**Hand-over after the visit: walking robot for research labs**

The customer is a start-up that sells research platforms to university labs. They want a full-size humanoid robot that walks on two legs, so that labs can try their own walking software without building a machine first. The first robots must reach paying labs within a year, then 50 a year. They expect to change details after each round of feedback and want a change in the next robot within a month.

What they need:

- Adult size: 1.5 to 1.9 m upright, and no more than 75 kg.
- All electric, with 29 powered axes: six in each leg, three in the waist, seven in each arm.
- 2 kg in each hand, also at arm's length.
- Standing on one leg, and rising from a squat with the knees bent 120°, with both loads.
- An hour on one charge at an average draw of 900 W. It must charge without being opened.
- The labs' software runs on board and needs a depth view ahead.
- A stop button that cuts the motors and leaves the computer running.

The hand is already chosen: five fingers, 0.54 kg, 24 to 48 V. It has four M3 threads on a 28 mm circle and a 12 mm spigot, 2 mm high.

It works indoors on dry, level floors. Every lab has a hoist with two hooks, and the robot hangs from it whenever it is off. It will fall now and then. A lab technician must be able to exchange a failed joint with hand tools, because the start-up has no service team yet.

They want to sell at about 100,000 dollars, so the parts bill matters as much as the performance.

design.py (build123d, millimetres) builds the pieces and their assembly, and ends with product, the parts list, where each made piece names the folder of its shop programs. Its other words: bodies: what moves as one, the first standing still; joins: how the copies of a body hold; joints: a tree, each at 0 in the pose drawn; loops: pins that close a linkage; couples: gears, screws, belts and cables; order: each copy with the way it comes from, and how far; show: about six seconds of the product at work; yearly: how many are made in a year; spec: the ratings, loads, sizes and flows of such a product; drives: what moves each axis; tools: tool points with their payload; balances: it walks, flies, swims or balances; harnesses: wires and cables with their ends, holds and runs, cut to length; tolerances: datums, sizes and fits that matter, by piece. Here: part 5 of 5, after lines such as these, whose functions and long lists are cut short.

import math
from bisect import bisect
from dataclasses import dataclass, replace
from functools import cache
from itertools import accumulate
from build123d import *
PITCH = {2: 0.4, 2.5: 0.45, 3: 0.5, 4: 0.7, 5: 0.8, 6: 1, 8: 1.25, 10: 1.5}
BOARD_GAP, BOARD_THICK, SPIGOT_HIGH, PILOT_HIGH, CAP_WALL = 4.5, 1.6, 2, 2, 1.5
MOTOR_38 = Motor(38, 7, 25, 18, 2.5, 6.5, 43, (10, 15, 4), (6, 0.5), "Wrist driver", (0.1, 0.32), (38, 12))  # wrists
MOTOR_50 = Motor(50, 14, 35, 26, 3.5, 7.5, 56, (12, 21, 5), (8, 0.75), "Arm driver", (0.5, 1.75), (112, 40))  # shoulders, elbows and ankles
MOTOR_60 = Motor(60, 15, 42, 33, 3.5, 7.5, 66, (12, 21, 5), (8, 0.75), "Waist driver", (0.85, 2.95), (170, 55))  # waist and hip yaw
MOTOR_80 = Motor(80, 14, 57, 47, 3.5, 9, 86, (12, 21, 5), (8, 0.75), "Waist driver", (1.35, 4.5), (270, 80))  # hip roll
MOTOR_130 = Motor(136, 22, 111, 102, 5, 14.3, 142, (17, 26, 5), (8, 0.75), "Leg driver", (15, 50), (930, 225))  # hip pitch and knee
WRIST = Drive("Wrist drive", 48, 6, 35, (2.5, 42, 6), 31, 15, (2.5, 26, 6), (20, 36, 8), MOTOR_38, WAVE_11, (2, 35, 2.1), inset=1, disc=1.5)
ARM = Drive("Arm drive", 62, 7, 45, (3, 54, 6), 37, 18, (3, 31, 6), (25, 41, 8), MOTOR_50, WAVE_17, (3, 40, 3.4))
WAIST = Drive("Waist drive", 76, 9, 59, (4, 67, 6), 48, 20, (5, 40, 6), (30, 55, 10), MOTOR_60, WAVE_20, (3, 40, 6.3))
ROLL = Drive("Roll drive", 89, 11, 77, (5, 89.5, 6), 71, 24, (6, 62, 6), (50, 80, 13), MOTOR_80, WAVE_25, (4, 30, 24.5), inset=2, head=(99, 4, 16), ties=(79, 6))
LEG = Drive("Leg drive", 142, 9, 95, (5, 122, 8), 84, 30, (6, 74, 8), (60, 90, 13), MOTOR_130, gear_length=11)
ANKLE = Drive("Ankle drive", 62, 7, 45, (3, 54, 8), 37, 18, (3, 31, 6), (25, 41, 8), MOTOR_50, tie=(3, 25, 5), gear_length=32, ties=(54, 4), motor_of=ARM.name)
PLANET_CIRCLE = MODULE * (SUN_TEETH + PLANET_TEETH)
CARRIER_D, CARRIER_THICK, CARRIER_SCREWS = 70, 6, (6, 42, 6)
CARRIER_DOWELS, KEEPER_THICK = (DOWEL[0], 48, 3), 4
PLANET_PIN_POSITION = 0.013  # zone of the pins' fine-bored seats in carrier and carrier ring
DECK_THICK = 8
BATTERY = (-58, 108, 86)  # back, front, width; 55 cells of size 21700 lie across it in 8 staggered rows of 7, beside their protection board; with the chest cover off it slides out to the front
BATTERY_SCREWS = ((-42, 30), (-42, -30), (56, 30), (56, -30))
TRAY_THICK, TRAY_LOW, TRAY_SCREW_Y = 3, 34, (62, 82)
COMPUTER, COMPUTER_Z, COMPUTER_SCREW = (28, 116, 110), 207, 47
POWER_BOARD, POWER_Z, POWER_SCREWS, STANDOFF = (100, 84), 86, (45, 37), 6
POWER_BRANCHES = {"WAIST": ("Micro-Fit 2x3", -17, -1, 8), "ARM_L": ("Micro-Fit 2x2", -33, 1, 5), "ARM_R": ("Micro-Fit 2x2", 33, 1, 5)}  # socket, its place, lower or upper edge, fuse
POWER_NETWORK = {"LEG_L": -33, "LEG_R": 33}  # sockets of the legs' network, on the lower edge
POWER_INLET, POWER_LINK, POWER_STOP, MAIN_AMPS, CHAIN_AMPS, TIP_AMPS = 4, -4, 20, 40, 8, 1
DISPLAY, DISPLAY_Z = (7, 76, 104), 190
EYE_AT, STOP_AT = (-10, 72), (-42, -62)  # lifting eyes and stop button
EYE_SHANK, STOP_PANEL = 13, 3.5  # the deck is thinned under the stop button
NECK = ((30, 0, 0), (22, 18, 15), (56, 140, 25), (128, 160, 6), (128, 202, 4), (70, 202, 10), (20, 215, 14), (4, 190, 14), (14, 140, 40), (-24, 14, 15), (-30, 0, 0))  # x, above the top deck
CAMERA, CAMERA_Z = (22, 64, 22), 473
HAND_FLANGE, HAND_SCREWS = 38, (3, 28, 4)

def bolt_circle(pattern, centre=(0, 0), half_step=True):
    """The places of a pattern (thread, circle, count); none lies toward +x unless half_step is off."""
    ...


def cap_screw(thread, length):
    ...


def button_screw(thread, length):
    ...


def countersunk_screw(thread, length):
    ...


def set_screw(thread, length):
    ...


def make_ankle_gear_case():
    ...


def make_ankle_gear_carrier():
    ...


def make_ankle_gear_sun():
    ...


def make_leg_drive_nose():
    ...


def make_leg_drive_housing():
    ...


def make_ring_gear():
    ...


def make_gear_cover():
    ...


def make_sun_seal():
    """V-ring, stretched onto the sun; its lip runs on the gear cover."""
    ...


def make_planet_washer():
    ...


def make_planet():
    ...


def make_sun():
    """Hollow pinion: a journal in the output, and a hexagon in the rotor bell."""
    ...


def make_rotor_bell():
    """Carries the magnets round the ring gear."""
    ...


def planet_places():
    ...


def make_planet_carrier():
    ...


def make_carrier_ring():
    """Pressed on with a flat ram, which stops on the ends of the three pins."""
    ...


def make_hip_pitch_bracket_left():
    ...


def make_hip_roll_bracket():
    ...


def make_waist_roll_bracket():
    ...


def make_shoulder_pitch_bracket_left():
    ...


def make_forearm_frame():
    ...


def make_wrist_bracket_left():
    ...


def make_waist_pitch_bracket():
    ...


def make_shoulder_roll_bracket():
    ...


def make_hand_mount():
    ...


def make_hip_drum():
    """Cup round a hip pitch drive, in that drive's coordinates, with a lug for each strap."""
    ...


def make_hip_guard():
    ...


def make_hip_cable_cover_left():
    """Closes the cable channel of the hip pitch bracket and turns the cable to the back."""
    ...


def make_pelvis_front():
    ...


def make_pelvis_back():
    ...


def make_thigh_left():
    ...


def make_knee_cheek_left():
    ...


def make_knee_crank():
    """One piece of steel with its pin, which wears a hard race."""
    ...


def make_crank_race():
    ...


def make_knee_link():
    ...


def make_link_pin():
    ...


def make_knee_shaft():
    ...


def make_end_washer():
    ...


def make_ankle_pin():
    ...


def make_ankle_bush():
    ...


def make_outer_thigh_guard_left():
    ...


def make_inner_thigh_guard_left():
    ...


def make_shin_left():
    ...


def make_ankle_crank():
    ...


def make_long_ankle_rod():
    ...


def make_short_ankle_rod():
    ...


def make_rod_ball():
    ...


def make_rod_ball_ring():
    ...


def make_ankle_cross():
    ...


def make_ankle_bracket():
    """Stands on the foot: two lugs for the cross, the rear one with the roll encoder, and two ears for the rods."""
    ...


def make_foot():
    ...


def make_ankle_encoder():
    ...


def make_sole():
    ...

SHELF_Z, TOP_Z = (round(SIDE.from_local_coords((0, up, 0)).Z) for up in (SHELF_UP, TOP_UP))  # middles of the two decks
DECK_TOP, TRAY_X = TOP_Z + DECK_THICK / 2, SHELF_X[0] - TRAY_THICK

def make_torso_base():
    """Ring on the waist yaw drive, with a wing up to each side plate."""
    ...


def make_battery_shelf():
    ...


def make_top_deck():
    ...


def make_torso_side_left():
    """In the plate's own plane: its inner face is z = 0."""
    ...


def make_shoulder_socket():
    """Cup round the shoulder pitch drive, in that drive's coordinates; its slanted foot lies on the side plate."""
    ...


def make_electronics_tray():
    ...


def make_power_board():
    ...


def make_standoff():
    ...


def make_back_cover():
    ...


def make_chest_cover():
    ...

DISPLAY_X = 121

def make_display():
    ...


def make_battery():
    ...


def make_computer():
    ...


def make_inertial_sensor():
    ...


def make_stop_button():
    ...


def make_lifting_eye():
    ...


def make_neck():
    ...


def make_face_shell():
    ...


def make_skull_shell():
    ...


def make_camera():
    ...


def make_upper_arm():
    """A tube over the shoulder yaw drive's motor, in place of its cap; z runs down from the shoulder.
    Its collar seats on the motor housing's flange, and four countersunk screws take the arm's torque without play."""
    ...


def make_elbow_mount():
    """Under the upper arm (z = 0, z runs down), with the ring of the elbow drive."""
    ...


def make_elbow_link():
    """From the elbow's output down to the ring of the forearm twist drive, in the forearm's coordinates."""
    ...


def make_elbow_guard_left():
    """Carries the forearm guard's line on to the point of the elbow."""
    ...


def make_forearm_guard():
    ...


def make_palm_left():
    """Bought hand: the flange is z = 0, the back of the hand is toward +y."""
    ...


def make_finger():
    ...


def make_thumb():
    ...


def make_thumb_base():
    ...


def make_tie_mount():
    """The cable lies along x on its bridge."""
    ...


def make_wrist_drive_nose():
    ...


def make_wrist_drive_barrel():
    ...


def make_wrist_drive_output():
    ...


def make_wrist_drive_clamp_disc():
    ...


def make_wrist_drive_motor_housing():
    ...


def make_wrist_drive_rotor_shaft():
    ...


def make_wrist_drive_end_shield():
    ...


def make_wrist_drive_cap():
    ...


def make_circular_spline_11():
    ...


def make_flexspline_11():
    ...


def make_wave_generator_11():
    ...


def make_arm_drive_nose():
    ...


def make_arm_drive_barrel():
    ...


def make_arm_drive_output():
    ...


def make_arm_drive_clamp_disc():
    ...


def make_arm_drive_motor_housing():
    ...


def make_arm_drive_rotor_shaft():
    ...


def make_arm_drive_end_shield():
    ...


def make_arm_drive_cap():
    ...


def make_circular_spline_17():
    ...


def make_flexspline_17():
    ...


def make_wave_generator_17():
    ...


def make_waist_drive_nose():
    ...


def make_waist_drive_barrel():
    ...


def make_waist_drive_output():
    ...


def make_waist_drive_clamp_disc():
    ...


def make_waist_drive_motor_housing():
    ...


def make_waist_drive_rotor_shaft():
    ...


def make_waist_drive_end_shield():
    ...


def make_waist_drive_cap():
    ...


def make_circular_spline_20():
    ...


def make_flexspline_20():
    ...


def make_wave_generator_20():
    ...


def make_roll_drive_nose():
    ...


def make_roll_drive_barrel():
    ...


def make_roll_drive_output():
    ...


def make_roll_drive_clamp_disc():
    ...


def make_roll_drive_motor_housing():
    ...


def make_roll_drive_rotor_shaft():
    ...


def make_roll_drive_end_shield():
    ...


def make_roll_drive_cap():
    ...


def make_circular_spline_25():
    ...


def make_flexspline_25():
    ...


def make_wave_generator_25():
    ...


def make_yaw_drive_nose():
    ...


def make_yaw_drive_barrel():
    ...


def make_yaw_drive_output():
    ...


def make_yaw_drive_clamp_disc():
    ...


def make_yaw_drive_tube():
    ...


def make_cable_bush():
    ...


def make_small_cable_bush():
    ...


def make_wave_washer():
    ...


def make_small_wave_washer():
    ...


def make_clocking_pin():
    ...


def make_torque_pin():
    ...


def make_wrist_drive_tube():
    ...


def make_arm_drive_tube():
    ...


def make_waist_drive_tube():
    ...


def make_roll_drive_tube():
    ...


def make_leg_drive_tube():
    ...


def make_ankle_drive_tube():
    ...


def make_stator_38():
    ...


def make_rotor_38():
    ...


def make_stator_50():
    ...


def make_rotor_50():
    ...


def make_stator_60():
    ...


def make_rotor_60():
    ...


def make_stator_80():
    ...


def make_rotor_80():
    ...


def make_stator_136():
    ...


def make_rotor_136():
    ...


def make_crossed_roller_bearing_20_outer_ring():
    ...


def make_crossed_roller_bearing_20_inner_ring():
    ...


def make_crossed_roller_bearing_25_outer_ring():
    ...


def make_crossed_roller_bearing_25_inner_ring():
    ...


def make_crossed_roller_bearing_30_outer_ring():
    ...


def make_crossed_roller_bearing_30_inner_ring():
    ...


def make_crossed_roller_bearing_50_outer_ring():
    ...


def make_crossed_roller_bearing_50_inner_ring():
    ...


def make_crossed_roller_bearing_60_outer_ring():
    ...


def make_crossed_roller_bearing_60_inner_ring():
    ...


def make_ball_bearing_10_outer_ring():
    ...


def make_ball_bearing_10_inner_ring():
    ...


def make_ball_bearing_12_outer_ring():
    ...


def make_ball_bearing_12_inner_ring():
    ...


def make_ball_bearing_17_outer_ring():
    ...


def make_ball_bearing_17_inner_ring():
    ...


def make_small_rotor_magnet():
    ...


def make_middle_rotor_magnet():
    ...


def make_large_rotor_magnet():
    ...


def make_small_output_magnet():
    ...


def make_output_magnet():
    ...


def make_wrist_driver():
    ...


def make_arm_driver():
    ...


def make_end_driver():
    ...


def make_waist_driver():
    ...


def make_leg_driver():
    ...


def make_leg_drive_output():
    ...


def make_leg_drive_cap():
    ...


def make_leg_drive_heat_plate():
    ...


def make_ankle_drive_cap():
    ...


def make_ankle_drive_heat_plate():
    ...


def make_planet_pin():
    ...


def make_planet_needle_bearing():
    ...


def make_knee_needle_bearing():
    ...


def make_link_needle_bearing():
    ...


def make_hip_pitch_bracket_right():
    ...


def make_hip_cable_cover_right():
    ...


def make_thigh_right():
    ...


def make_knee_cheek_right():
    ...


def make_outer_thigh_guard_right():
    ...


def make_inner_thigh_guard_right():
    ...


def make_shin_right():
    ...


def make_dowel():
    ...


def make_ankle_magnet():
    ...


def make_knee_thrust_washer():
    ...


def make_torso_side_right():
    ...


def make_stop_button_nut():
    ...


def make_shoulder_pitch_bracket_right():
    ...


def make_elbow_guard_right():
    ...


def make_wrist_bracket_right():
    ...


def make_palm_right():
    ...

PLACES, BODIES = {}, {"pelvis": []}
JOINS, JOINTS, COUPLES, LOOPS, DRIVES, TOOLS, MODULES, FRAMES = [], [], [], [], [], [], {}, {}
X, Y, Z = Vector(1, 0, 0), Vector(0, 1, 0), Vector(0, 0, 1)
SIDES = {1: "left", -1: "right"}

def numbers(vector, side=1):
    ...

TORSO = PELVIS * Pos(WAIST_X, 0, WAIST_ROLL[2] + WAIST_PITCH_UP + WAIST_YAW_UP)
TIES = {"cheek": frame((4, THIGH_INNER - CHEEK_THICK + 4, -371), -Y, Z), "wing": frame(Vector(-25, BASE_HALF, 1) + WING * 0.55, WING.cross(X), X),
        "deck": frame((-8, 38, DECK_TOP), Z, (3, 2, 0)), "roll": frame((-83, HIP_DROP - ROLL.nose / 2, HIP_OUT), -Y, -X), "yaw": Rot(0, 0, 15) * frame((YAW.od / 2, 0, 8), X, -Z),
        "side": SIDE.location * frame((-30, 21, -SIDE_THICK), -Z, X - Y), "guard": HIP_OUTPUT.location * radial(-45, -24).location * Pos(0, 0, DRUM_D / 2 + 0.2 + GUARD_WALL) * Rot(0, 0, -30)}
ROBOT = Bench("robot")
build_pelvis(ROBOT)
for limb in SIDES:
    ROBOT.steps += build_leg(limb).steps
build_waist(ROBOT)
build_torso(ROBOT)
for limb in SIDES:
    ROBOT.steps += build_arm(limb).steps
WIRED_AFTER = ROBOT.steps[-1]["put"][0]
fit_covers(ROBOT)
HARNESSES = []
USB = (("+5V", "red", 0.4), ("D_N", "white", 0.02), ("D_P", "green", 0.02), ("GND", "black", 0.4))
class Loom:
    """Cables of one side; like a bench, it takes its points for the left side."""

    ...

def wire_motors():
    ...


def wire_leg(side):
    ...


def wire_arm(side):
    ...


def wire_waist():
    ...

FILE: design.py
def wire_torso():
    w, (thick, wide, high) = Loom(limb=False), COMPUTER
    port = lambda by, y, z, out: w.end("Computer-1", by, TORSO, (PORT_X, y, COMPUTER_Z + z), out, Z if out == Y else Y)
    usb = [[net, f"a.{k}", f"b.{k}", f"AWG28 {colour} silicone", amps] for k, (net, colour, amps) in enumerate(USB, 1)]
    link = ["PC", "PC", "GND", "GND", *(f"{name}_{pole}" for name in (*POWER_NETWORK, *POWER_BRANCHES) for pole in "PN")]
    board = lambda ref: {"board": "Power board-1", "ref": ref}
    for name, way, wires, cover in (
        ("battery lead", [w.end("Battery-1", "lead", TORSO, (-26, -BATTERY[2] / 2, SHELF_Z + 30), (0, -0.8, -0.6), X, pitch=6),
                          *w.points(TORSO, (-26, -52, 124), (-28, -52, 106), (-37, -45, 78), (-49, -28, 42), (-50, -16, 14), (-62, -8, 2), (-75, -4, 10)), board("J1")],
         [["GND", "a.1", "b.1", "AWG10 black silicone", MAIN_AMPS], ["BAT", "a.2", "b.2", "AWG10 red silicone", MAIN_AMPS]], None),
        ("computer link", [board("J2"), port("JST GH 14", -POWER_LINK, -high / 2, -Z)],
         [[net, f"a.{k}", f"b.{k}", f"AWG28 {'red' if net == 'PC' else 'black'} silicone", 0.5 if k < 5 else 0.02] for k, net in enumerate(link, 1)], None),
        ("stop cable", [w.end("Stop button-1", "solder", TORSO, (*STOP_AT, DECK_TOP - 26), -Z, Y, pitch=6), *w.points(TORSO, (-52, -64, 235), (-54, -70, 190), (-56, -70, 170), (-66, -70, 160), (-80, -64, 151)),
                        w.tape("Computer", "torso", TORSO, (-82, -46, COMPUTER_Z - high / 2 - 1.3), Y), *w.points(TORSO, (-76, -23, 143)), board("J3")],
         [["STOP", "a.1", "b.1", "AWG26 yellow silicone", 0.01], ["GND", "a.2", "b.2", "AWG26 black silicone", 0.01]], None),
        ("camera cable", [w.end("Camera-1", "lead", TORSO, (NECK[3][0], 22, CAMERA_Z), -X, Z, pitch=1), *w.points(TORSO, (100, 18, 472), (66, 16, 460), (42, 16, 425)),
                          w.tie("Neck", "torso", TORSO, (26, 15.5, 398), (-0.28, 0, -1)), w.tie("Neck", "torso", TORSO, (11, 15.5, 346), (-0.28, 0, -1)),
                          *w.points(TORSO, (-2, 17, 312), (-28, 17, 296), (-58, 8, 296), (-70, 8, 289)), port("JST GH 4", 8, high / 2, Z)], usb, "twisted"),
        ("inertial sensor cable", [w.end("Inertial sensor-1", "lead", TORSO, (33, 61, DECK_TOP + 6), -X, Y, pitch=1), w.mount(TORSO * TIES["deck"], 2.2, -1), *w.points(TORSO, (-28, 24, 296), (-42, 8, 301), (-58, -6, 297), (-70, -8, 289)),
                                   port("JST GH 4", -8, high / 2, Z)], usb, "twisted"),
        ("display cable", [w.end("Display-1", "JST GH 4", TORSO, (DISPLAY_X, 20, DISPLAY_Z - 25), -X, Z), *w.points(TORSO, (113, 25, 165), (112, 42, 165), (95, 48, 162), (20, 48, 160), (-45, 60, 158), (-62, 65, 158),
                           (-80, 66, 168), (-82, 68, 190), (-75, 68, 204)), port("JST GH 4", wide / 2, 0, Y)], usb, "twisted")):
        w.harness(name, way, wires, cover)["after"] = WIRED_AFTER


PORT_X = TRAY_X - STANDOFF - BOARD_THICK - 2.2  # the computer's sockets lie in line with the power board's
wire_motors()
wire_torso()
wire_waist()
for limb in SIDES:
    wire_leg(limb)
    wire_arm(limb)


def stride(lifted, other):
    return {f"{lifted} hip pitch": -42, f"{lifted} hip roll": 14, f"{lifted} hip yaw": -20, f"{lifted} knee": 45, f"{lifted} ankle pitch": 8, f"{lifted} ankle roll": 6,
            **{f"{other} {axis}": 0 for axis in ("hip pitch", "hip roll", "hip yaw", "knee", "ankle pitch", "ankle roll")},
            f"{lifted} shoulder roll": 10, f"{other} shoulder roll": 10, f"{lifted} shoulder pitch": 25, f"{lifted} elbow": -10, f"{other} shoulder pitch": -30, f"{other} elbow": -40}


WAVING = {"waist yaw": 25, "waist roll": 6, "right shoulder pitch": -70, "right shoulder roll": 50, "right shoulder yaw": 45, "right elbow": -85, "right forearm twist": -60,
          "right wrist pitch": 25, "right wrist roll": 25, "right thumb": -30, **{f"right {finger} finger": 85 for finger in ("little", "ring", "middle", "index")},
          "left shoulder pitch": -45, "left shoulder roll": 25, "left shoulder yaw": -30, "left elbow": -70, "left forearm twist": 70, "left wrist pitch": -20,
          "left wrist roll": 20, "left thumb swing": -30, **{f"left {finger} finger": 70 for finger in ("little", "ring", "middle", "index")}}
SQUAT = {"waist pitch": 25, **{f"{word} {axis}": angle for word in SIDES.values()
                               for axis, angle in (("hip pitch", -24), ("hip roll", 8), ("hip yaw", -13), ("knee", 40), ("ankle pitch", -20), ("shoulder pitch", -60))}}
SHOW = [{"move": stride("left", "right"), "seconds": 1}, {"move": stride("right", "left"), "seconds": 1.2},
        {"move": {**dict.fromkeys(stride("right", "left"), 0), **WAVING}, "seconds": 1.4}, {"move": {"right elbow": -45, "right wrist pitch": -25}, "seconds": 0.6},
        {"move": {**dict.fromkeys(WAVING, 0), **SQUAT}, "seconds": 1.3}, {"move": dict.fromkeys(SQUAT, 0), "seconds": 1}]


# ================================================================ list of pieces
AL_7075, AL_6061, STEEL, GEAR_STEEL = "aluminium 7075-T6", "aluminium 6061-T6", "alloy steel 42CrMo4", "case-hardening steel 16MnCr5"
BRIGHT, BLACK, NYLON = "aluminium", "#1e1e22 anodised", "#1d1d20 plastic"
ANKLE_GEAR = "two-stage planetary gearbox 62 mm, 30 to 1, 15 N m, peak 50 N m, hollow sun, with output bearing"
HAND = "five-finger robot hand with six linear servo actuators, 24 to 48 V"


def made(material, finish, threads=None):
    return {"material": material, "finish": finish, **({"threads": threads} if threads else {})}


def bought(name, material=None, finish=None, grams=None, threads=None):
    return {word: value for word, value in {"bought": name, "material": material, "finish": finish, "grams": grams, "threads": threads}.items() if value}


def thread(male, size, start, end, pitch=None):
    return {"male": male, "d": size, "pitch": pitch or PITCH[size], "from": list(start), "to": list(end)}


def female(size, places, start, end):
    return [thread(False, size, (*p, start), (*p, end)) for p in places]


def wave_part(drive, which):
    wave = drive.wave
    name = f"strain wave reducer, {'high-torque ' * (drive is not WRIST)}cup set {wave.size} with hollow wave generator and {drive.od} mm flange{' with pin holes' * wave.pinned}, {wave.ratio} to 1, {wave.rated} N m"
    return bought(name, "alloy steel", "steel", wave.grams[which])


def motor_part(motor, which):
    name = f"frameless torque motor {motor.od} x {motor.stack}, 48 V, {motor.torque[0]} N m, peak {motor.torque[1]} N m"
    return bought(name, ("laminated steel and copper", "steel ring with neodymium magnets")[which], ("copper", "nickel")[which], motor.grams[which])


def roller_part(drive):
    return bought("sealed crossed roller bearing {} x {} x {}".format(*drive.bearing), "bearing steel", "ground steel")


def planet_pin_seats(thick):
    """Measured from the plate's front face and from two of the seats, so that any carrier ring goes onto any carrier's pins."""
    middles = [numbers(Vector(*p, thick / 2)) for p in planet_places()]
    return {"datums": [[0, PLANET_CIRCLE / 2 + 5, 0], *middles[:2]], "features": [{"at": at, "size": "H7", "position": PLANET_PIN_POSITION} for at in middles]}


PIECES = {
    "Wrist drive nose": made(AL_7075, BRIGHT),
    "Wrist drive barrel": made(AL_6061, BRIGHT),
    "Wrist drive output": made(AL_7075, BRIGHT),
    "Wrist drive clamp disc": made("stainless steel 304", "stainless steel"),
    "Wrist drive motor housing": made(AL_6061, BRIGHT),
    "Wrist drive rotor shaft": made(AL_7075, BRIGHT),
    "Wrist drive end shield": made(AL_6061, BRIGHT),
    "Wrist drive cap": made("PA12", "#b4b7ba plastic"),
    "Circular spline 11": wave_part(WRIST, 0),
    "Flexspline 11": wave_part(WRIST, 1),
    "Wave generator 11": wave_part(WRIST, 2),
    "Arm drive nose": made(AL_7075, BLACK),
    "Arm drive barrel": made(AL_6061, BRIGHT),
    "Arm drive output": made(AL_7075, BRIGHT),
    "Arm drive clamp disc": made("stainless steel 304", "stainless steel"),
    "Arm drive motor housing": made(AL_6061, BRIGHT),
    "Arm drive rotor shaft": made(AL_7075, BRIGHT),
    "Arm drive end shield": made(AL_6061, BRIGHT),
    "Arm drive cap": made("PA12", NYLON),
    "Circular spline 17": wave_part(ARM, 0),
    "Flexspline 17": wave_part(ARM, 1),
    "Wave generator 17": wave_part(ARM, 2),
    "Waist drive nose": made(AL_7075, BLACK),
    "Waist drive barrel": made(AL_6061, BRIGHT),
    "Waist drive output": made(AL_7075, BRIGHT),
    "Waist drive clamp disc": made("stainless steel 304", "stainless steel"),
    "Waist drive motor housing": made(AL_6061, BRIGHT),
    "Waist drive rotor shaft": made(AL_7075, BRIGHT),
    "Waist drive end shield": made(AL_6061, BRIGHT),
    "Waist drive cap": made("PA12", NYLON),
    "Circular spline 20": wave_part(WAIST, 0),
    "Flexspline 20": wave_part(WAIST, 1),
    "Wave generator 20": wave_part(WAIST, 2),
    "Roll drive nose": made(AL_7075, BRIGHT),
    "Roll drive barrel": made(AL_6061, BRIGHT),
    "Roll drive output": made(AL_7075, BRIGHT),
    "Roll drive clamp disc": made("wear steel 450 HB", "blackened steel"),
    "Roll drive motor housing": made(AL_6061, BRIGHT),
    "Roll drive rotor shaft": made(AL_7075, BRIGHT),
    "Roll drive end shield": made(AL_6061, BRIGHT),
    "Roll drive cap": made("PA12", NYLON),
    "Circular spline 25": wave_part(ROLL, 0),
    "Flexspline 25": wave_part(ROLL, 1),
    "Wave generator 25": wave_part(ROLL, 2),
    "Yaw drive nose": made(AL_7075, BLACK),
    "Yaw drive barrel": made(AL_6061, BRIGHT),
    "Yaw drive output": made(AL_7075, BRIGHT),
    "Yaw drive clamp disc": made("wear steel 450 HB", "blackened steel"),
    "Yaw drive tube": made("stainless steel 304", "stainless steel"),
    "Cable bush": made("PA12", NYLON),
    "Small cable bush": made("PA12", NYLON),
    "Wave washer": bought("wave washer for a 21 mm bearing, 1.2 high when free, 30 N", "spring steel", "blackened steel", 0.2),
    "Small wave washer": bought("wave washer for a 15 mm bearing, 1 high when free, 15 N", "spring steel", "blackened steel", 0.1),
    "Clocking pin": bought("hardened dowel pin ISO 8734 3 x 8", "bearing steel", "ground steel"),
    "Torque pin": bought("hardened dowel pin ISO 8734 3 x 12", "bearing steel", "ground steel"),
    "Gear cover": made("stainless steel 304", "stainless steel"),
    "Sun seal": bought("V-ring seal V-12A", "rubber NBR", "black rubber", 0.4),
    "Planet washer": bought("thrust washer 10 x 18 x 0.4", "phosphor bronze", "bronze"),
    "Crank race": bought("needle bearing inner ring IR 17 x 20 x 16.5", "bearing steel", "ground steel"),
    "Wrist drive tube": made("stainless steel 304", "stainless steel"),
    "Arm drive tube": made("stainless steel 304", "stainless steel"),
    "Waist drive tube": made("stainless steel 304", "stainless steel"),
    "Roll drive tube": made("stainless steel 304", "stainless steel"),
    "Leg drive tube": made("stainless steel 304", "stainless steel"),
    "Ankle drive tube": made("stainless steel 304", "stainless steel"),
    "Stator 38": motor_part(MOTOR_38, 0),
    "Rotor 38": motor_part(MOTOR_38, 1),
    "Stator 50": motor_part(MOTOR_50, 0),
    "Rotor 50": motor_part(MOTOR_50, 1),
    "Stator 60": motor_part(MOTOR_60, 0),
    "Rotor 60": motor_part(MOTOR_60, 1),
    "Stator 80": motor_part(MOTOR_80, 0),
    "Rotor 80": motor_part(MOTOR_80, 1),
    "Stator 136": motor_part(MOTOR_130, 0),
    "Rotor 136": motor_part(MOTOR_130, 1),
    "Crossed roller bearing 20 outer ring": roller_part(WRIST),
    "Crossed roller bearing 20 inner ring": roller_part(WRIST),
    "Crossed roller bearing 25 outer ring": roller_part(ARM),
    "Crossed roller bearing 25 inner ring": roller_part(ARM),
    "Crossed roller bearing 30 outer ring": roller_part(WAIST),
    "Crossed roller bearing 30 inner ring": roller_part(WAIST),
    "Crossed roller bearing 50 outer ring": roller_part(ROLL),
    "Crossed roller bearing 50 inner ring": roller_part(ROLL),
    "Crossed roller bearing 60 outer ring": roller_part(LEG),
    "Crossed roller bearing 60 inner ring": roller_part(LEG),
    "Ball bearing 10 outer ring": bought("ball bearing 6700-2RS 10 x 15 x 4", "bearing steel", "steel"),
    "Ball bearing 10 inner ring": bought("ball bearing 6700-2RS 10 x 15 x 4", "bearing steel", "steel"),
    "Ball bearing 12 outer ring": bought("BEARING 6801"),
    "Ball bearing 12 inner ring": bought("BEARING 6801"),
    "Ball bearing 17 outer ring": bought("BEARING 6803"),
    "Ball bearing 17 inner ring": bought("BEARING 6803"),
    "Small rotor magnet": bought("encoder ring magnet 25 x 29, 20 poles, on a steel hub with a 10 mm bore", "bonded neodymium on steel", "nickel", 4.4),
    "Middle rotor magnet": bought("encoder ring magnet 32 x 37, 20 poles, on a steel hub with a 12 mm bore", "bonded neodymium on steel", "nickel", 7.1),
    "Large rotor magnet": bought("encoder ring magnet 32 x 37, 20 poles, on a steel hub with a 17 mm bore", "bonded neodymium on steel", "nickel", 6.9),
    "Small output magnet": bought("encoder ring magnet 6 x 13 x 1.5, diametral", "neodymium", "nickel", 1.2),
    "Output magnet": bought("encoder ring magnet 8 x 16 x 1.5, diametral", "neodymium", "nickel", 1.7),
    "Wrist driver": made("FR4", "green"),
    "Arm driver": made("FR4", "green"),
    "End driver": made("FR4", "green"),
    "Waist driver": made("FR4", "green"),
    "Leg driver": made("FR4", "green"),
    "Leg drive nose": made(AL_7075, BRIGHT),
    "Leg drive housing": made(AL_6061, BRIGHT),
    "Leg drive output": made(AL_7075, BRIGHT),
    "Rotor bell": made(AL_7075, BRIGHT),
    "Ring gear": made(STEEL, "steel"),
    "Planet": made(GEAR_STEEL, "steel"),
    "Sun": made(GEAR_STEEL, "steel"),
    "Planet carrier": made(STEEL, "steel"),
    "Carrier ring": made(STEEL, "steel"),
    "Leg drive cap": made("PA12", NYLON),
    "Leg drive heat plate": made("aluminium 5052-H32", BRIGHT),
    "Ankle drive cap": made("PA12", NYLON),
    "Ankle drive heat plate": made("aluminium 5052-H32", BRIGHT),
    "Planet pin": bought("hardened dowel pin ISO 8734 10 x 26", "bearing steel", "ground steel"),
    "Planet needle bearing": bought("needle bearing HK1015 10 x 14 x 15", "bearing steel", "steel"),
    "Knee needle bearing": bought("full-complement needle bearing HN1516 15 x 21 x 16", "bearing steel", "steel"),
    "Link needle bearing": bought("full-complement needle bearing HN2016 20 x 26 x 16", "bearing steel", "steel"),
    "Ankle gear case": bought(ANKLE_GEAR, "alloy steel", "steel", 190, female(ANKLE.mount[0], bolt_circle(ANKLE.mount), ANKLE.face, ANKLE.face + 7)),
    "Ankle gear carrier": bought(ANKLE_GEAR, "alloy steel", "steel", 140, female(ANKLE.output[0], bolt_circle(ANKLE.output), 0, 7)),
    "Ankle gear sun": bought(ANKLE_GEAR, "alloy steel", "steel", 4.5),
    "Pelvis back": made(AL_7075, BLACK),
    "Pelvis front": made(AL_7075, BLACK),
    "Hip drum": made(AL_7075, BRIGHT),
    "Hip guard": made("PA12", NYLON),
    "Hip pitch bracket left": made(AL_7075, BRIGHT),
    "Hip pitch bracket right": made(AL_7075, BRIGHT),
    "Hip cable cover left": made("PA12", NYLON),
    "Hip cable cover right": made("PA12", NYLON),
    "Hip roll bracket": made(AL_7075, BLACK),
    "Thigh left": made(AL_7075, BRIGHT),
    "Thigh right": made(AL_7075, BRIGHT),
    "Knee cheek left": made(AL_7075, BRIGHT),
    "Knee cheek right": made(AL_7075, BRIGHT),
    "Outer thigh guard left": made("PA12", NYLON),
    "Outer thigh guard right": made("PA12", NYLON),
    "Inner thigh guard left": made("PA12", NYLON),
    "Inner thigh guard right": made("PA12", NYLON),
    "Shin left": made(AL_7075, BRIGHT),
    "Shin right": made(AL_7075, BRIGHT),
    "Knee crank": made(STEEL, "nickel"),
    "Knee link": made(AL_7075, BRIGHT),
    "Link pin": made("hardened shaft steel", "ground steel"),
    "Knee shaft": made("hardened shaft steel", "ground steel"),
    "End washer": made("stainless steel 304", "stainless steel"),
    "Ankle pin": made("hardened shaft steel", "ground steel"),
    "Dowel": bought("hardened dowel pin ISO 8734 6 x 12", "bearing steel", "ground steel"),
    "Ankle magnet": bought("encoder disc magnet 6 x 1.5, diametral", "neodymium", "nickel", 0.3),
    "Knee thrust washer": bought("PTFE thrust washer 15 x 28 x 1", "PTFE", "white plastic"),
    "Ankle crank": made(AL_7075, BRIGHT),
    "Long ankle rod": made(STEEL, "nickel"),
    "Short ankle rod": made(AL_7075, BRIGHT),
    "Ankle bracket": made(AL_7075, BRIGHT),
    "Ankle cross": made(STEEL, "blackened steel"),
    "Ankle bush": bought("flanged composite bush 8 x 10 x 9.5, flange 15", "mild steel strip with sintered bronze and PTFE lining", "tin-plated steel", 2.75),
    "Rod ball": bought("wide-angle spherical plain bearing 6 x 20 x 12", "bearing steel", "steel"),
    "Rod ball ring": bought("wide-angle spherical plain bearing 6 x 20 x 12", "bearing steel", "steel"),
    "Ankle encoder": bought("magnetic angle sensor module 25 x 9, 48 V 0.3 W, single-pair Ethernet", "plastic", "#2c2836 plastic", 4),
    "Foot": made(AL_6061, BLACK),
    "Sole": made("rubber NR", "black rubber"),
    "Waist roll bracket": made(AL_7075, BRIGHT),
    "Waist pitch bracket": made(AL_7075, BRIGHT),
    "Torso base": made(AL_7075, BRIGHT),
    "Torso side left": made(AL_6061, BLACK),
    "Torso side right": made(AL_6061, BLACK),
    "Battery shelf": made(AL_6061, BLACK),
    "Top deck": made(AL_6061, BLACK),
    "Shoulder socket": made(AL_6061, BLACK),
    "Neck": made(AL_6061, BLACK),
    "Electronics tray": made("aluminium 5052-H32", BLACK),
    "Power board": made("FR4", "green"),
    "Back cover": made("PA12", NYLON),
    "Chest cover": made("PA12", NYLON),
    "Face shell": made("PA12", NYLON),
    "Skull shell": made("PA12", NYLON),
    "Forearm guard": made("PA12", NYLON),
    "Elbow guard left": made("PA12", NYLON),
    "Elbow guard right": made("PA12", NYLON),
    "Battery": bought("lithium-ion battery pack 11S5P of 5.8 Ah cells, 40 V 1150 Wh, 46 V full, 50 A, peak 90 A, with protection board, thermistor, on-off button and charging socket", "lithium cells in a case", "black plastic", 5600,
                      female(4, BATTERY_SCREWS, DECK_TOP - DECK_THICK, DECK_TOP - DECK_THICK - 8.4)),
    "Computer": bought("fanless control computer 24 to 60 V 45 W with five real-time single-pair Ethernet ports", "aluminium", "#8a8d8f paint", 620),
    "Display": bought("status display 5 inch, USB, 5 V 2 W", "glass", "#1b2a55 plastic", 95),
    "Camera": bought("depth camera, USB, 5 V 2 W", "aluminium", "black plastic", 60),
    "Inertial sensor": bought("inertial sensor module, USB, 5 V 0.5 W", "aluminium", "black plastic", 20),
    "Stop button": bought("emergency stop button 16 mm, twist release, 1 NC, 60 V 1 A", "plastic", "#a81c16 plastic", 22, [thread(True, 16, (0, 0, 0), (0, 0, -13), 1)]),
    "Stop button nut": bought("panel nut M16 x 1", "brass", "nickel", 3, [thread(False, 16, (0, 0, 0), (0, 0, 3), 1)]),
    "Lifting eye": bought("eye bolt DIN 580 M8, 140 kg", "steel", "zinc steel", 50, [thread(True, 8, (0, 0, 0), (0, 0, -EYE_SHANK))]),
    "Tie mount": bought("self-adhesive cable tie mount 12.5 x 12.5", "nylon", "black plastic", 0.3),
    "Standoff": bought("hexagon standoff M3 x 6, male and female", "brass", "nickel", 1,
                       [thread(True, 3, (0, 0, 0), (0, 0, -TRAY_THICK)), thread(False, 3, (0, 0, STANDOFF), (0, 0, 0.8))]),
    "Shoulder pitch bracket left": made(AL_7075, BRIGHT),
    "Shoulder pitch bracket right": made(AL_7075, BRIGHT),
    "Shoulder roll bracket": made(AL_7075, BRIGHT),
    "Upper arm": made(AL_6061, BRIGHT),
    "Elbow mount": made(AL_7075, BRIGHT),
    "Elbow link": made(AL_7075, BRIGHT),
    "Forearm frame": made(AL_7075, BRIGHT),
    "Wrist bracket left": made(AL_7075, BRIGHT),
    "Wrist bracket right": made(AL_7075, BRIGHT),
    "Hand mount": made(AL_7075, BRIGHT),
    "Palm left": bought(HAND, "aluminium and plastic", "#2b2a2c plastic", 400, female(HAND_SCREWS[0], bolt_circle(HAND_SCREWS), 0, -7.2)),
    "Palm right": bought(HAND, "aluminium and plastic", "#2b2a2c plastic", 400, female(HAND_SCREWS[0], bolt_circle(HAND_SCREWS), 0, -7.2)),
    "Finger": bought(HAND, "aluminium and plastic", "#2b2a2c plastic", 24),
    "Thumb base": bought(HAND, "aluminium", "aluminium", 10),
    "Thumb": bought(HAND, "aluminium and plastic", "#2b2a2c plastic", 34),
    "Button screw M2.5x6": bought("ISO7380 M2.5x6"),
    "Button screw M3x6": bought("ISO7380 M3x6"),
    "Button screw M3x8": bought("ISO7380 M3x8"),
    "Button screw M4x10": bought("ISO7380 M4x10"),
    "Button screw M6x20": bought("ISO7380 M6x20"),
    "Cap screw M2x6": bought("ISO4762 M2x6"),
    "Cap screw M2x12": bought("ISO4762 M2x12"),
    "Cap screw M2x35": bought("ISO4762 M2x35"),
    "Cap screw M2.5x6": bought("ISO4762 M2.5x6"),
    "Cap screw M2.5x8": bought("ISO4762 M2.5x8"),

    "Cap screw M2.5x10": bought("ISO4762 M2.5x10"),
    "Cap screw M3x8": bought("ISO4762 M3x8"),
    "Cap screw M3x10": bought("ISO4762 M3x10"),
    "Cap screw M3x12": bought("ISO4762 M3x12"),
    "Cap screw M3x16": bought("ISO4762 M3x16"),
    "Cap screw M3x25": bought("ISO4762 M3x25"),
    "Cap screw M3x30": bought("ISO4762 M3x30"),
    "Cap screw M3x40": bought("ISO4762 M3x40"),
    "Cap screw M4x10": bought("ISO4762 M4x10"),
    "Cap screw M4x12": bought("ISO4762 M4x12"),
    "Cap screw M4x14": bought("ISO4762 M4x14"),
    "Cap screw M4x16": bought("ISO4762 M4x16"),
    "Cap screw M4x30": bought("ISO4762 M4x30"),
    "Cap screw M5x12": bought("ISO4762 M5x12"),
    "Cap screw M5x14": bought("ISO4762 M5x14"),
    "Cap screw M5x16": bought("ISO4762 M5x16"),
    "Cap screw M6x10": bought("ISO4762 M6x10"),
    "Cap screw M6x14": bought("ISO4762 M6x14"),
    "Cap screw M6x16": bought("ISO4762 M6x16"),
    "Cap screw M6x25": bought("ISO4762 M6x25"),
    "Countersunk screw M4x10": bought("ISO10642 M4x10"),
    "Countersunk screw M6x16": bought("ISO10642 M6x16"),
    "Set screw M4x5": bought("ISO4026 M4x5"),
}
for piece_name, entry in PIECES.items():
    if "bought" not in entry:
        entry["folder"] = piece_name.lower().replace(" ", "_")


def copies(name, piece):
    return [place * piece for place in PLACES[name]]


if __name__ == "__main__":
    assembly = Compound(children=[
        *copies("Wrist drive nose", make_wrist_drive_nose()),  # Wrist drive nose
        *copies("Wrist drive barrel", make_wrist_drive_barrel()),  # Wrist drive barrel
        *copies("Wrist drive output", make_wrist_drive_output()),  # Wrist drive output
        *copies("Wrist drive clamp disc", make_wrist_drive_clamp_disc()),  # Wrist drive clamp disc
        *copies("Wrist drive motor housing", make_wrist_drive_motor_housing()),  # Wrist drive motor housing
        *copies("Wrist drive rotor shaft", make_wrist_drive_rotor_shaft()),  # Wrist drive rotor shaft
        *copies("Wrist drive end shield", make_wrist_drive_end_shield()),  # Wrist drive end shield
        *copies("Wrist drive cap", make_wrist_drive_cap()),  # Wrist drive cap
        *copies("Circular spline 11", make_circular_spline_11()),  # Circular spline 11
        *copies("Flexspline 11", make_flexspline_11()),  # Flexspline 11
        *copies("Wave generator 11", make_wave_generator_11()),  # Wave generator 11
        *copies("Arm drive nose", make_arm_drive_nose()),  # Arm drive nose
        *copies("Arm drive barrel", make_arm_drive_barrel()),  # Arm drive barrel
        *copies("Arm drive output", make_arm_drive_output()),  # Arm drive output
        *copies("Arm drive clamp disc", make_arm_drive_clamp_disc()),  # Arm drive clamp disc
        *copies("Arm drive motor housing", make_arm_drive_motor_housing()),  # Arm drive motor housing
        *copies("Arm drive rotor shaft", make_arm_drive_rotor_shaft()),  # Arm drive rotor shaft
        *copies("Arm drive end shield", make_arm_drive_end_shield()),  # Arm drive end shield
        *copies("Arm drive cap", make_arm_drive_cap()),  # Arm drive cap
        *copies("Circular spline 17", make_circular_spline_17()),  # Circular spline 17
        *copies("Flexspline 17", make_flexspline_17()),  # Flexspline 17
        *copies("Wave generator 17", make_wave_generator_17()),  # Wave generator 17
        *copies("Waist drive nose", make_waist_drive_nose()),  # Waist drive nose
        *copies("Waist drive barrel", make_waist_drive_barrel()),  # Waist drive barrel
        *copies("Waist drive output", make_waist_drive_output()),  # Waist drive output
        *copies("Waist drive clamp disc", make_waist_drive_clamp_disc()),  # Waist drive clamp disc
        *copies("Waist drive motor housing", make_waist_drive_motor_housing()),  # Waist drive motor housing
        *copies("Waist drive rotor shaft", make_waist_drive_rotor_shaft()),  # Waist drive rotor shaft
        *copies("Waist drive end shield", make_waist_drive_end_shield()),  # Waist drive end shield
        *copies("Waist drive cap", make_waist_drive_cap()),  # Waist drive cap
        *copies("Circular spline 20", make_circular_spline_20()),  # Circular spline 20
        *copies("Flexspline 20", make_flexspline_20()),  # Flexspline 20
        *copies("Wave generator 20", make_wave_generator_20()),  # Wave generator 20
        *copies("Roll drive nose", make_roll_drive_nose()),  # Roll drive nose
        *copies("Roll drive barrel", make_roll_drive_barrel()),  # Roll drive barrel
        *copies("Roll drive output", make_roll_drive_output()),  # Roll drive output
        *copies("Roll drive clamp disc", make_roll_drive_clamp_disc()),  # Roll drive clamp disc
        *copies("Roll drive motor housing", make_roll_drive_motor_housing()),  # Roll drive motor housing
        *copies("Roll drive rotor shaft", make_roll_drive_rotor_shaft()),  # Roll drive rotor shaft
        *copies("Roll drive end shield", make_roll_drive_end_shield()),  # Roll drive end shield
        *copies("Roll drive cap", make_roll_drive_cap()),  # Roll drive cap
        *copies("Circular spline 25", make_circular_spline_25()),  # Circular spline 25
        *copies("Flexspline 25", make_flexspline_25()),  # Flexspline 25
        *copies("Wave generator 25", make_wave_generator_25()),  # Wave generator 25
        *copies("Yaw drive nose", make_yaw_drive_nose()),  # Yaw drive nose
        *copies("Yaw drive barrel", make_yaw_drive_barrel()),  # Yaw drive barrel
        *copies("Yaw drive output", make_yaw_drive_output()),  # Yaw drive output
        *copies("Yaw drive clamp disc", make_yaw_drive_clamp_disc()),  # Yaw drive clamp disc
        *copies("Yaw drive tube", make_yaw_drive_tube()),  # Yaw drive tube
        *copies("Cable bush", make_cable_bush()),  # Cable bush
        *copies("Small cable bush", make_small_cable_bush()),  # Small cable bush
        *copies("Wave washer", make_wave_washer()),  # Wave washer
        *copies("Small wave washer", make_small_wave_washer()),  # Small wave washer
        *copies("Clocking pin", make_clocking_pin()),  # Clocking pin
        *copies("Torque pin", make_torque_pin()),  # Torque pin
        *copies("Gear cover", make_gear_cover()),  # Gear cover
        *copies("Sun seal", make_sun_seal()),  # Sun seal
        *copies("Planet washer", make_planet_washer()),  # Planet washer
        *copies("Crank race", make_crank_race()),  # Crank race
        *copies("Wrist drive tube", make_wrist_drive_tube()),  # Wrist drive tube
        *copies("Arm drive tube", make_arm_drive_tube()),  # Arm drive tube
        *copies("Waist drive tube", make_waist_drive_tube()),  # Waist drive tube
        *copies("Roll drive tube", make_roll_drive_tube()),  # Roll drive tube
        *copies("Leg drive tube", make_leg_drive_tube()),  # Leg drive tube
        *copies("Ankle drive tube", make_ankle_drive_tube()),  # Ankle drive tube
        *copies("Stator 38", make_stator_38()),  # Stator 38
        *copies("Rotor 38", make_rotor_38()),  # Rotor 38
        *copies("Stator 50", make_stator_50()),  # Stator 50
        *copies("Rotor 50", make_rotor_50()),  # Rotor 50
        *copies("Stator 60", make_stator_60()),  # Stator 60
        *copies("Rotor 60", make_rotor_60()),  # Rotor 60
        *copies("Stator 80", make_stator_80()),  # Stator 80
        *copies("Rotor 80", make_rotor_80()),  # Rotor 80
        *copies("Stator 136", make_stator_136()),  # Stator 136
        *copies("Rotor 136", make_rotor_136()),  # Rotor 136
        *copies("Crossed roller bearing 20 outer ring", make_crossed_roller_bearing_20_outer_ring()),  # Crossed roller bearing 20 outer ring
        *copies("Crossed roller bearing 20 inner ring", make_crossed_roller_bearing_20_inner_ring()),  # Crossed roller bearing 20 inner ring
        *copies("Crossed roller bearing 25 outer ring", make_crossed_roller_bearing_25_outer_ring()),  # Crossed roller bearing 25 outer ring
        *copies("Crossed roller bearing 25 inner ring", make_crossed_roller_bearing_25_inner_ring()),  # Crossed roller bearing 25 inner ring
        *copies("Crossed roller bearing 30 outer ring", make_crossed_roller_bearing_30_outer_ring()),  # Crossed roller bearing 30 outer ring
        *copies("Crossed roller bearing 30 inner ring", make_crossed_roller_bearing_30_inner_ring()),  # Crossed roller bearing 30 inner ring
        *copies("Crossed roller bearing 50 outer ring", make_crossed_roller_bearing_50_outer_ring()),  # Crossed roller bearing 50 outer ring
        *copies("Crossed roller bearing 50 inner ring", make_crossed_roller_bearing_50_inner_ring()),  # Crossed roller bearing 50 inner ring
        *copies("Crossed roller bearing 60 outer ring", make_crossed_roller_bearing_60_outer_ring()),  # Crossed roller bearing 60 outer ring
        *copies("Crossed roller bearing 60 inner ring", make_crossed_roller_bearing_60_inner_ring()),  # Crossed roller bearing 60 inner ring
        *copies("Ball bearing 10 outer ring", make_ball_bearing_10_outer_ring()),  # Ball bearing 10 outer ring
        *copies("Ball bearing 10 inner ring", make_ball_bearing_10_inner_ring()),  # Ball bearing 10 inner ring
        *copies("Ball bearing 12 outer ring", make_ball_bearing_12_outer_ring()),  # Ball bearing 12 outer ring
        *copies("Ball bearing 12 inner ring", make_ball_bearing_12_inner_ring()),  # Ball bearing 12 inner ring
        *copies("Ball bearing 17 outer ring", make_ball_bearing_17_outer_ring()),  # Ball bearing 17 outer ring
        *copies("Ball bearing 17 inner ring", make_ball_bearing_17_inner_ring()),  # Ball bearing 17 inner ring
        *copies("Small rotor magnet", make_small_rotor_magnet()),  # Small rotor magnet
        *copies("Middle rotor magnet", make_middle_rotor_magnet()),  # Middle rotor magnet
        *copies("Large rotor magnet", make_large_rotor_magnet()),  # Large rotor magnet
        *copies("Small output magnet", make_small_output_magnet()),  # Small output magnet
        *copies("Output magnet", make_output_magnet()),  # Output magnet
        *copies("Wrist driver", make_wrist_driver()),  # Wrist driver
        *copies("Arm driver", make_arm_driver()),  # Arm driver
        *copies("End driver", make_end_driver()),  # End driver
        *copies("Waist driver", make_waist_driver()),  # Waist driver
        *copies("Leg driver", make_leg_driver()),  # Leg driver
        *copies("Leg drive nose", make_leg_drive_nose()),  # Leg drive nose
        *copies("Leg drive housing", make_leg_drive_housing()),  # Leg drive housing
        *copies("Leg drive output", make_leg_drive_output()),  # Leg drive output
        *copies("Rotor bell", make_rotor_bell()),  # Rotor bell
        *copies("Ring gear", make_ring_gear()),  # Ring gear
        *copies("Planet", make_planet()),  # Planet
        *copies("Sun", make_sun()),  # Sun
        *copies("Planet carrier", make_planet_carrier()),  # Planet carrier
        *copies("Carrier ring", make_carrier_ring()),  # Carrier ring
        *copies("Leg drive cap", make_leg_drive_cap()),  # Leg drive cap
        *copies("Leg drive heat plate", make_leg_drive_heat_plate()),  # Leg drive heat plate
        *copies("Ankle drive cap", make_ankle_drive_cap()),  # Ankle drive cap
        *copies("Ankle drive heat plate", make_ankle_drive_heat_plate()),  # Ankle drive heat plate
        *copies("Planet pin", make_planet_pin()),  # Planet pin
        *copies("Planet needle bearing", make_planet_needle_bearing()),  # Planet needle bearing
        *copies("Knee needle bearing", make_knee_needle_bearing()),  # Knee needle bearing
        *copies("Link needle bearing", make_link_needle_bearing()),  # Link needle bearing
        *copies("Ankle gear case", make_ankle_gear_case()),  # Ankle gear case
        *copies("Ankle gear carrier", make_ankle_gear_carrier()),  # Ankle gear carrier
        *copies("Ankle gear sun", make_ankle_gear_sun()),  # Ankle gear sun
        *copies("Pelvis back", make_pelvis_back()),  # Pelvis back
        *copies("Pelvis front", make_pelvis_front()),  # Pelvis front
        *copies("Hip drum", make_hip_drum()),  # Hip drum
        *copies("Hip guard", make_hip_guard()),  # Hip guard
        *copies("Hip pitch bracket left", make_hip_pitch_bracket_left()),  # Hip pitch bracket left
        *copies("Hip pitch bracket right", make_hip_pitch_bracket_right()),  # Hip pitch bracket right
        *copies("Hip cable cover left", make_hip_cable_cover_left()),  # Hip cable cover left
        *copies("Hip cable cover right", make_hip_cable_cover_right()),  # Hip cable cover right
        *copies("Hip roll bracket", make_hip_roll_bracket()),  # Hip roll bracket
        *copies("Thigh left", make_thigh_left()),  # Thigh left
        *copies("Thigh right", make_thigh_right()),  # Thigh right
        *copies("Knee cheek left", make_knee_cheek_left()),  # Knee cheek left
        *copies("Knee cheek right", make_knee_cheek_right()),  # Knee cheek right
        *copies("Outer thigh guard left", make_outer_thigh_guard_left()),  # Outer thigh guard left
        *copies("Outer thigh guard right", make_outer_thigh_guard_right()),  # Outer thigh guard right
        *copies("Inner thigh guard left", make_inner_thigh_guard_left()),  # Inner thigh guard left
        *copies("Inner thigh guard right", make_inner_thigh_guard_right()),  # Inner thigh guard right
        *copies("Shin left", make_shin_left()),  # Shin left
        *copies("Shin right", make_shin_right()),  # Shin right
        *copies("Knee crank", make_knee_crank()),  # Knee crank
        *copies("Knee link", make_knee_link()),  # Knee link
        *copies("Link pin", make_link_pin()),  # Link pin
        *copies("Knee shaft", make_knee_shaft()),  # Knee shaft
        *copies("End washer", make_end_washer()),  # End washer
        *copies("Ankle pin", make_ankle_pin()),  # Ankle pin
        *copies("Dowel", make_dowel()),  # Dowel
        *copies("Ankle magnet", make_ankle_magnet()),  # Ankle magnet
        *copies("Knee thrust washer", make_knee_thrust_washer()),  # Knee thrust washer
        *copies("Ankle crank", make_ankle_crank()),  # Ankle crank
        *copies("Long ankle rod", make_long_ankle_rod()),  # Long ankle rod
        *copies("Short ankle rod", make_short_ankle_rod()),  # Short ankle rod
        *copies("Ankle bracket", make_ankle_bracket()),  # Ankle bracket
        *copies("Ankle cross", make_ankle_cross()),  # Ankle cross
        *copies("Ankle bush", make_ankle_bush()),  # Ankle bush
        *copies("Rod ball", make_rod_ball()),  # Rod ball
        *copies("Rod ball ring", make_rod_ball_ring()),  # Rod ball ring
        *copies("Ankle encoder", make_ankle_encoder()),  # Ankle encoder
        *copies("Foot", make_foot()),  # Foot
        *copies("Sole", make_sole()),  # Sole
        *copies("Waist roll bracket", make_waist_roll_bracket()),  # Waist roll bracket
        *copies("Waist pitch bracket", make_waist_pitch_bracket()),  # Waist pitch bracket
        *copies("Torso base", make_torso_base()),  # Torso base
        *copies("Torso side left", make_torso_side_left()),  # Torso side left
        *copies("Torso side right", make_torso_side_right()),  # Torso side right
        *copies("Battery shelf", make_battery_shelf()),  # Battery shelf
        *copies("Top deck", make_top_deck()),  # Top deck
        *copies("Shoulder socket", make_shoulder_socket()),  # Shoulder socket
        *copies("Neck", make_neck()),  # Neck
        *copies("Electronics tray", make_electronics_tray()),  # Electronics tray
        *copies("Power board", make_power_board()),  # Power board
        *copies("Back cover", make_back_cover()),  # Back cover
        *copies("Chest cover", make_chest_cover()),  # Chest cover
        *copies("Face shell", make_face_shell()),  # Face shell
        *copies("Skull shell", make_skull_shell()),  # Skull shell
        *copies("Forearm guard", make_forearm_guard()),  # Forearm guard
        *copies("Elbow guard left", make_elbow_guard_left()),  # Elbow guard left
        *copies("Elbow guard right", make_elbow_guard_right()),  # Elbow guard right
        *copies("Battery", make_battery()),  # Battery
        *copies("Computer", make_computer()),  # Computer
        *copies("Display", make_display()),  # Display
        *copies("Camera", make_camera()),  # Camera
        *copies("Inertial sensor", make_inertial_sensor()),  # Inertial sensor
        *copies("Stop button", make_stop_button()),  # Stop button
        *copies("Stop button nut", make_stop_button_nut()),  # Stop button nut
        *copies("Lifting eye", make_lifting_eye()),  # Lifting eye
        *copies("Tie mount", make_tie_mount()),  # Tie mount
        *copies("Standoff", make_standoff()),  # Standoff
        *copies("Shoulder pitch bracket left", make_shoulder_pitch_bracket_left()),  # Shoulder pitch bracket left
        *copies("Shoulder pitch bracket right", make_shoulder_pitch_bracket_right()),  # Shoulder pitch bracket right
        *copies("Shoulder roll bracket", make_shoulder_roll_bracket()),  # Shoulder roll bracket
        *copies("Upper arm", make_upper_arm()),  # Upper arm
        *copies("Elbow mount", make_elbow_mount()),  # Elbow mount
        *copies("Elbow link", make_elbow_link()),  # Elbow link
        *copies("Forearm frame", make_forearm_frame()),  # Forearm frame
        *copies("Wrist bracket left", make_wrist_bracket_left()),  # Wrist bracket left
        *copies("Wrist bracket right", make_wrist_bracket_right()),  # Wrist bracket right
        *copies("Hand mount", make_hand_mount()),  # Hand mount
        *copies("Palm left", make_palm_left()),  # Palm left
        *copies("Palm right", make_palm_right()),  # Palm right
        *copies("Finger", make_finger()),  # Finger
        *copies("Thumb base", make_thumb_base()),  # Thumb base
        *copies("Thumb", make_thumb()),  # Thumb
        *copies("Button screw M2.5x6", button_screw(2.5, 6)),  # Button screw M2.5x6
        *copies("Button screw M3x6", button_screw(3, 6)),  # Button screw M3x6
        *copies("Button screw M3x8", button_screw(3, 8)),  # Button screw M3x8
        *copies("Button screw M4x10", button_screw(4, 10)),  # Button screw M4x10
        *copies("Button screw M6x20", button_screw(6, 20)),  # Button screw M6x20
        *copies("Cap screw M2x6", cap_screw(2, 6)),  # Cap screw M2x6
        *copies("Cap screw M2x12", cap_screw(2, 12)),  # Cap screw M2x12
        *copies("Cap screw M2x35", cap_screw(2, 35)),  # Cap screw M2x35
        *copies("Cap screw M2.5x6", cap_screw(2.5, 6)),  # Cap screw M2.5x6
        *copies("Cap screw M2.5x8", cap_screw(2.5, 8)),  # Cap screw M2.5x8
        *copies("Cap screw M2.5x10", cap_screw(2.5, 10)),  # Cap screw M2.5x10
        *copies("Cap screw M3x8", cap_screw(3, 8)),  # Cap screw M3x8
        *copies("Cap screw M3x10", cap_screw(3, 10)),  # Cap screw M3x10
        *copies("Cap screw M3x12", cap_screw(3, 12)),  # Cap screw M3x12
        *copies("Cap screw M3x16", cap_screw(3, 16)),  # Cap screw M3x16
        *copies("Cap screw M3x25", cap_screw(3, 25)),  # Cap screw M3x25
        *copies("Cap screw M3x30", cap_screw(3, 30)),  # Cap screw M3x30
        *copies("Cap screw M3x40", cap_screw(3, 40)),  # Cap screw M3x40
        *copies("Cap screw M4x10", cap_screw(4, 10)),  # Cap screw M4x10
        *copies("Cap screw M4x12", cap_screw(4, 12)),  # Cap screw M4x12
        *copies("Cap screw M4x14", cap_screw(4, 14)),  # Cap screw M4x14
        *copies("Cap screw M4x16", cap_screw(4, 16)),  # Cap screw M4x16
        *copies("Cap screw M4x30", cap_screw(4, 30)),  # Cap screw M4x30
        *copies("Cap screw M5x12", cap_screw(5, 12)),  # Cap screw M5x12
        *copies("Cap screw M5x14", cap_screw(5, 14)),  # Cap screw M5x14
        *copies("Cap screw M5x16", cap_screw(5, 16)),  # Cap screw M5x16
        *copies("Cap screw M6x10", cap_screw(6, 10)),  # Cap screw M6x10
        *copies("Cap screw M6x14", cap_screw(6, 14)),  # Cap screw M6x14
        *copies("Cap screw M6x16", cap_screw(6, 16)),  # Cap screw M6x16
        *copies("Cap screw M6x25", cap_screw(6, 25)),  # Cap screw M6x25
        *copies("Countersunk screw M4x10", countersunk_screw(4, 10)),  # Countersunk screw M4x10
        *copies("Countersunk screw M6x16", countersunk_screw(6, 16)),  # Countersunk screw M6x16
        *copies("Set screw M4x5", set_screw(4, 5)),  # Set screw M4x5
    ])

product = {
    "name": "Full-size bipedal humanoid robot",
    "yearly": 50,
    "pieces": PIECES,
    "bodies": BODIES,
    "joins": JOINS,
    "joints": JOINTS,
    "loops": LOOPS,
    "couples": COUPLES,
    "drives": DRIVES,
    "tools": TOOLS,
    "balances": True,
    "harnesses": HARNESSES,
    "tolerances": {"Planet carrier": planet_pin_seats(CARRIER_THICK), "Carrier ring": planet_pin_seats(KEEPER_THICK)},
    "order": ROBOT.steps,
    "show": SHOW,
    "spec": {"grams": 62000, "volts": 46},
}
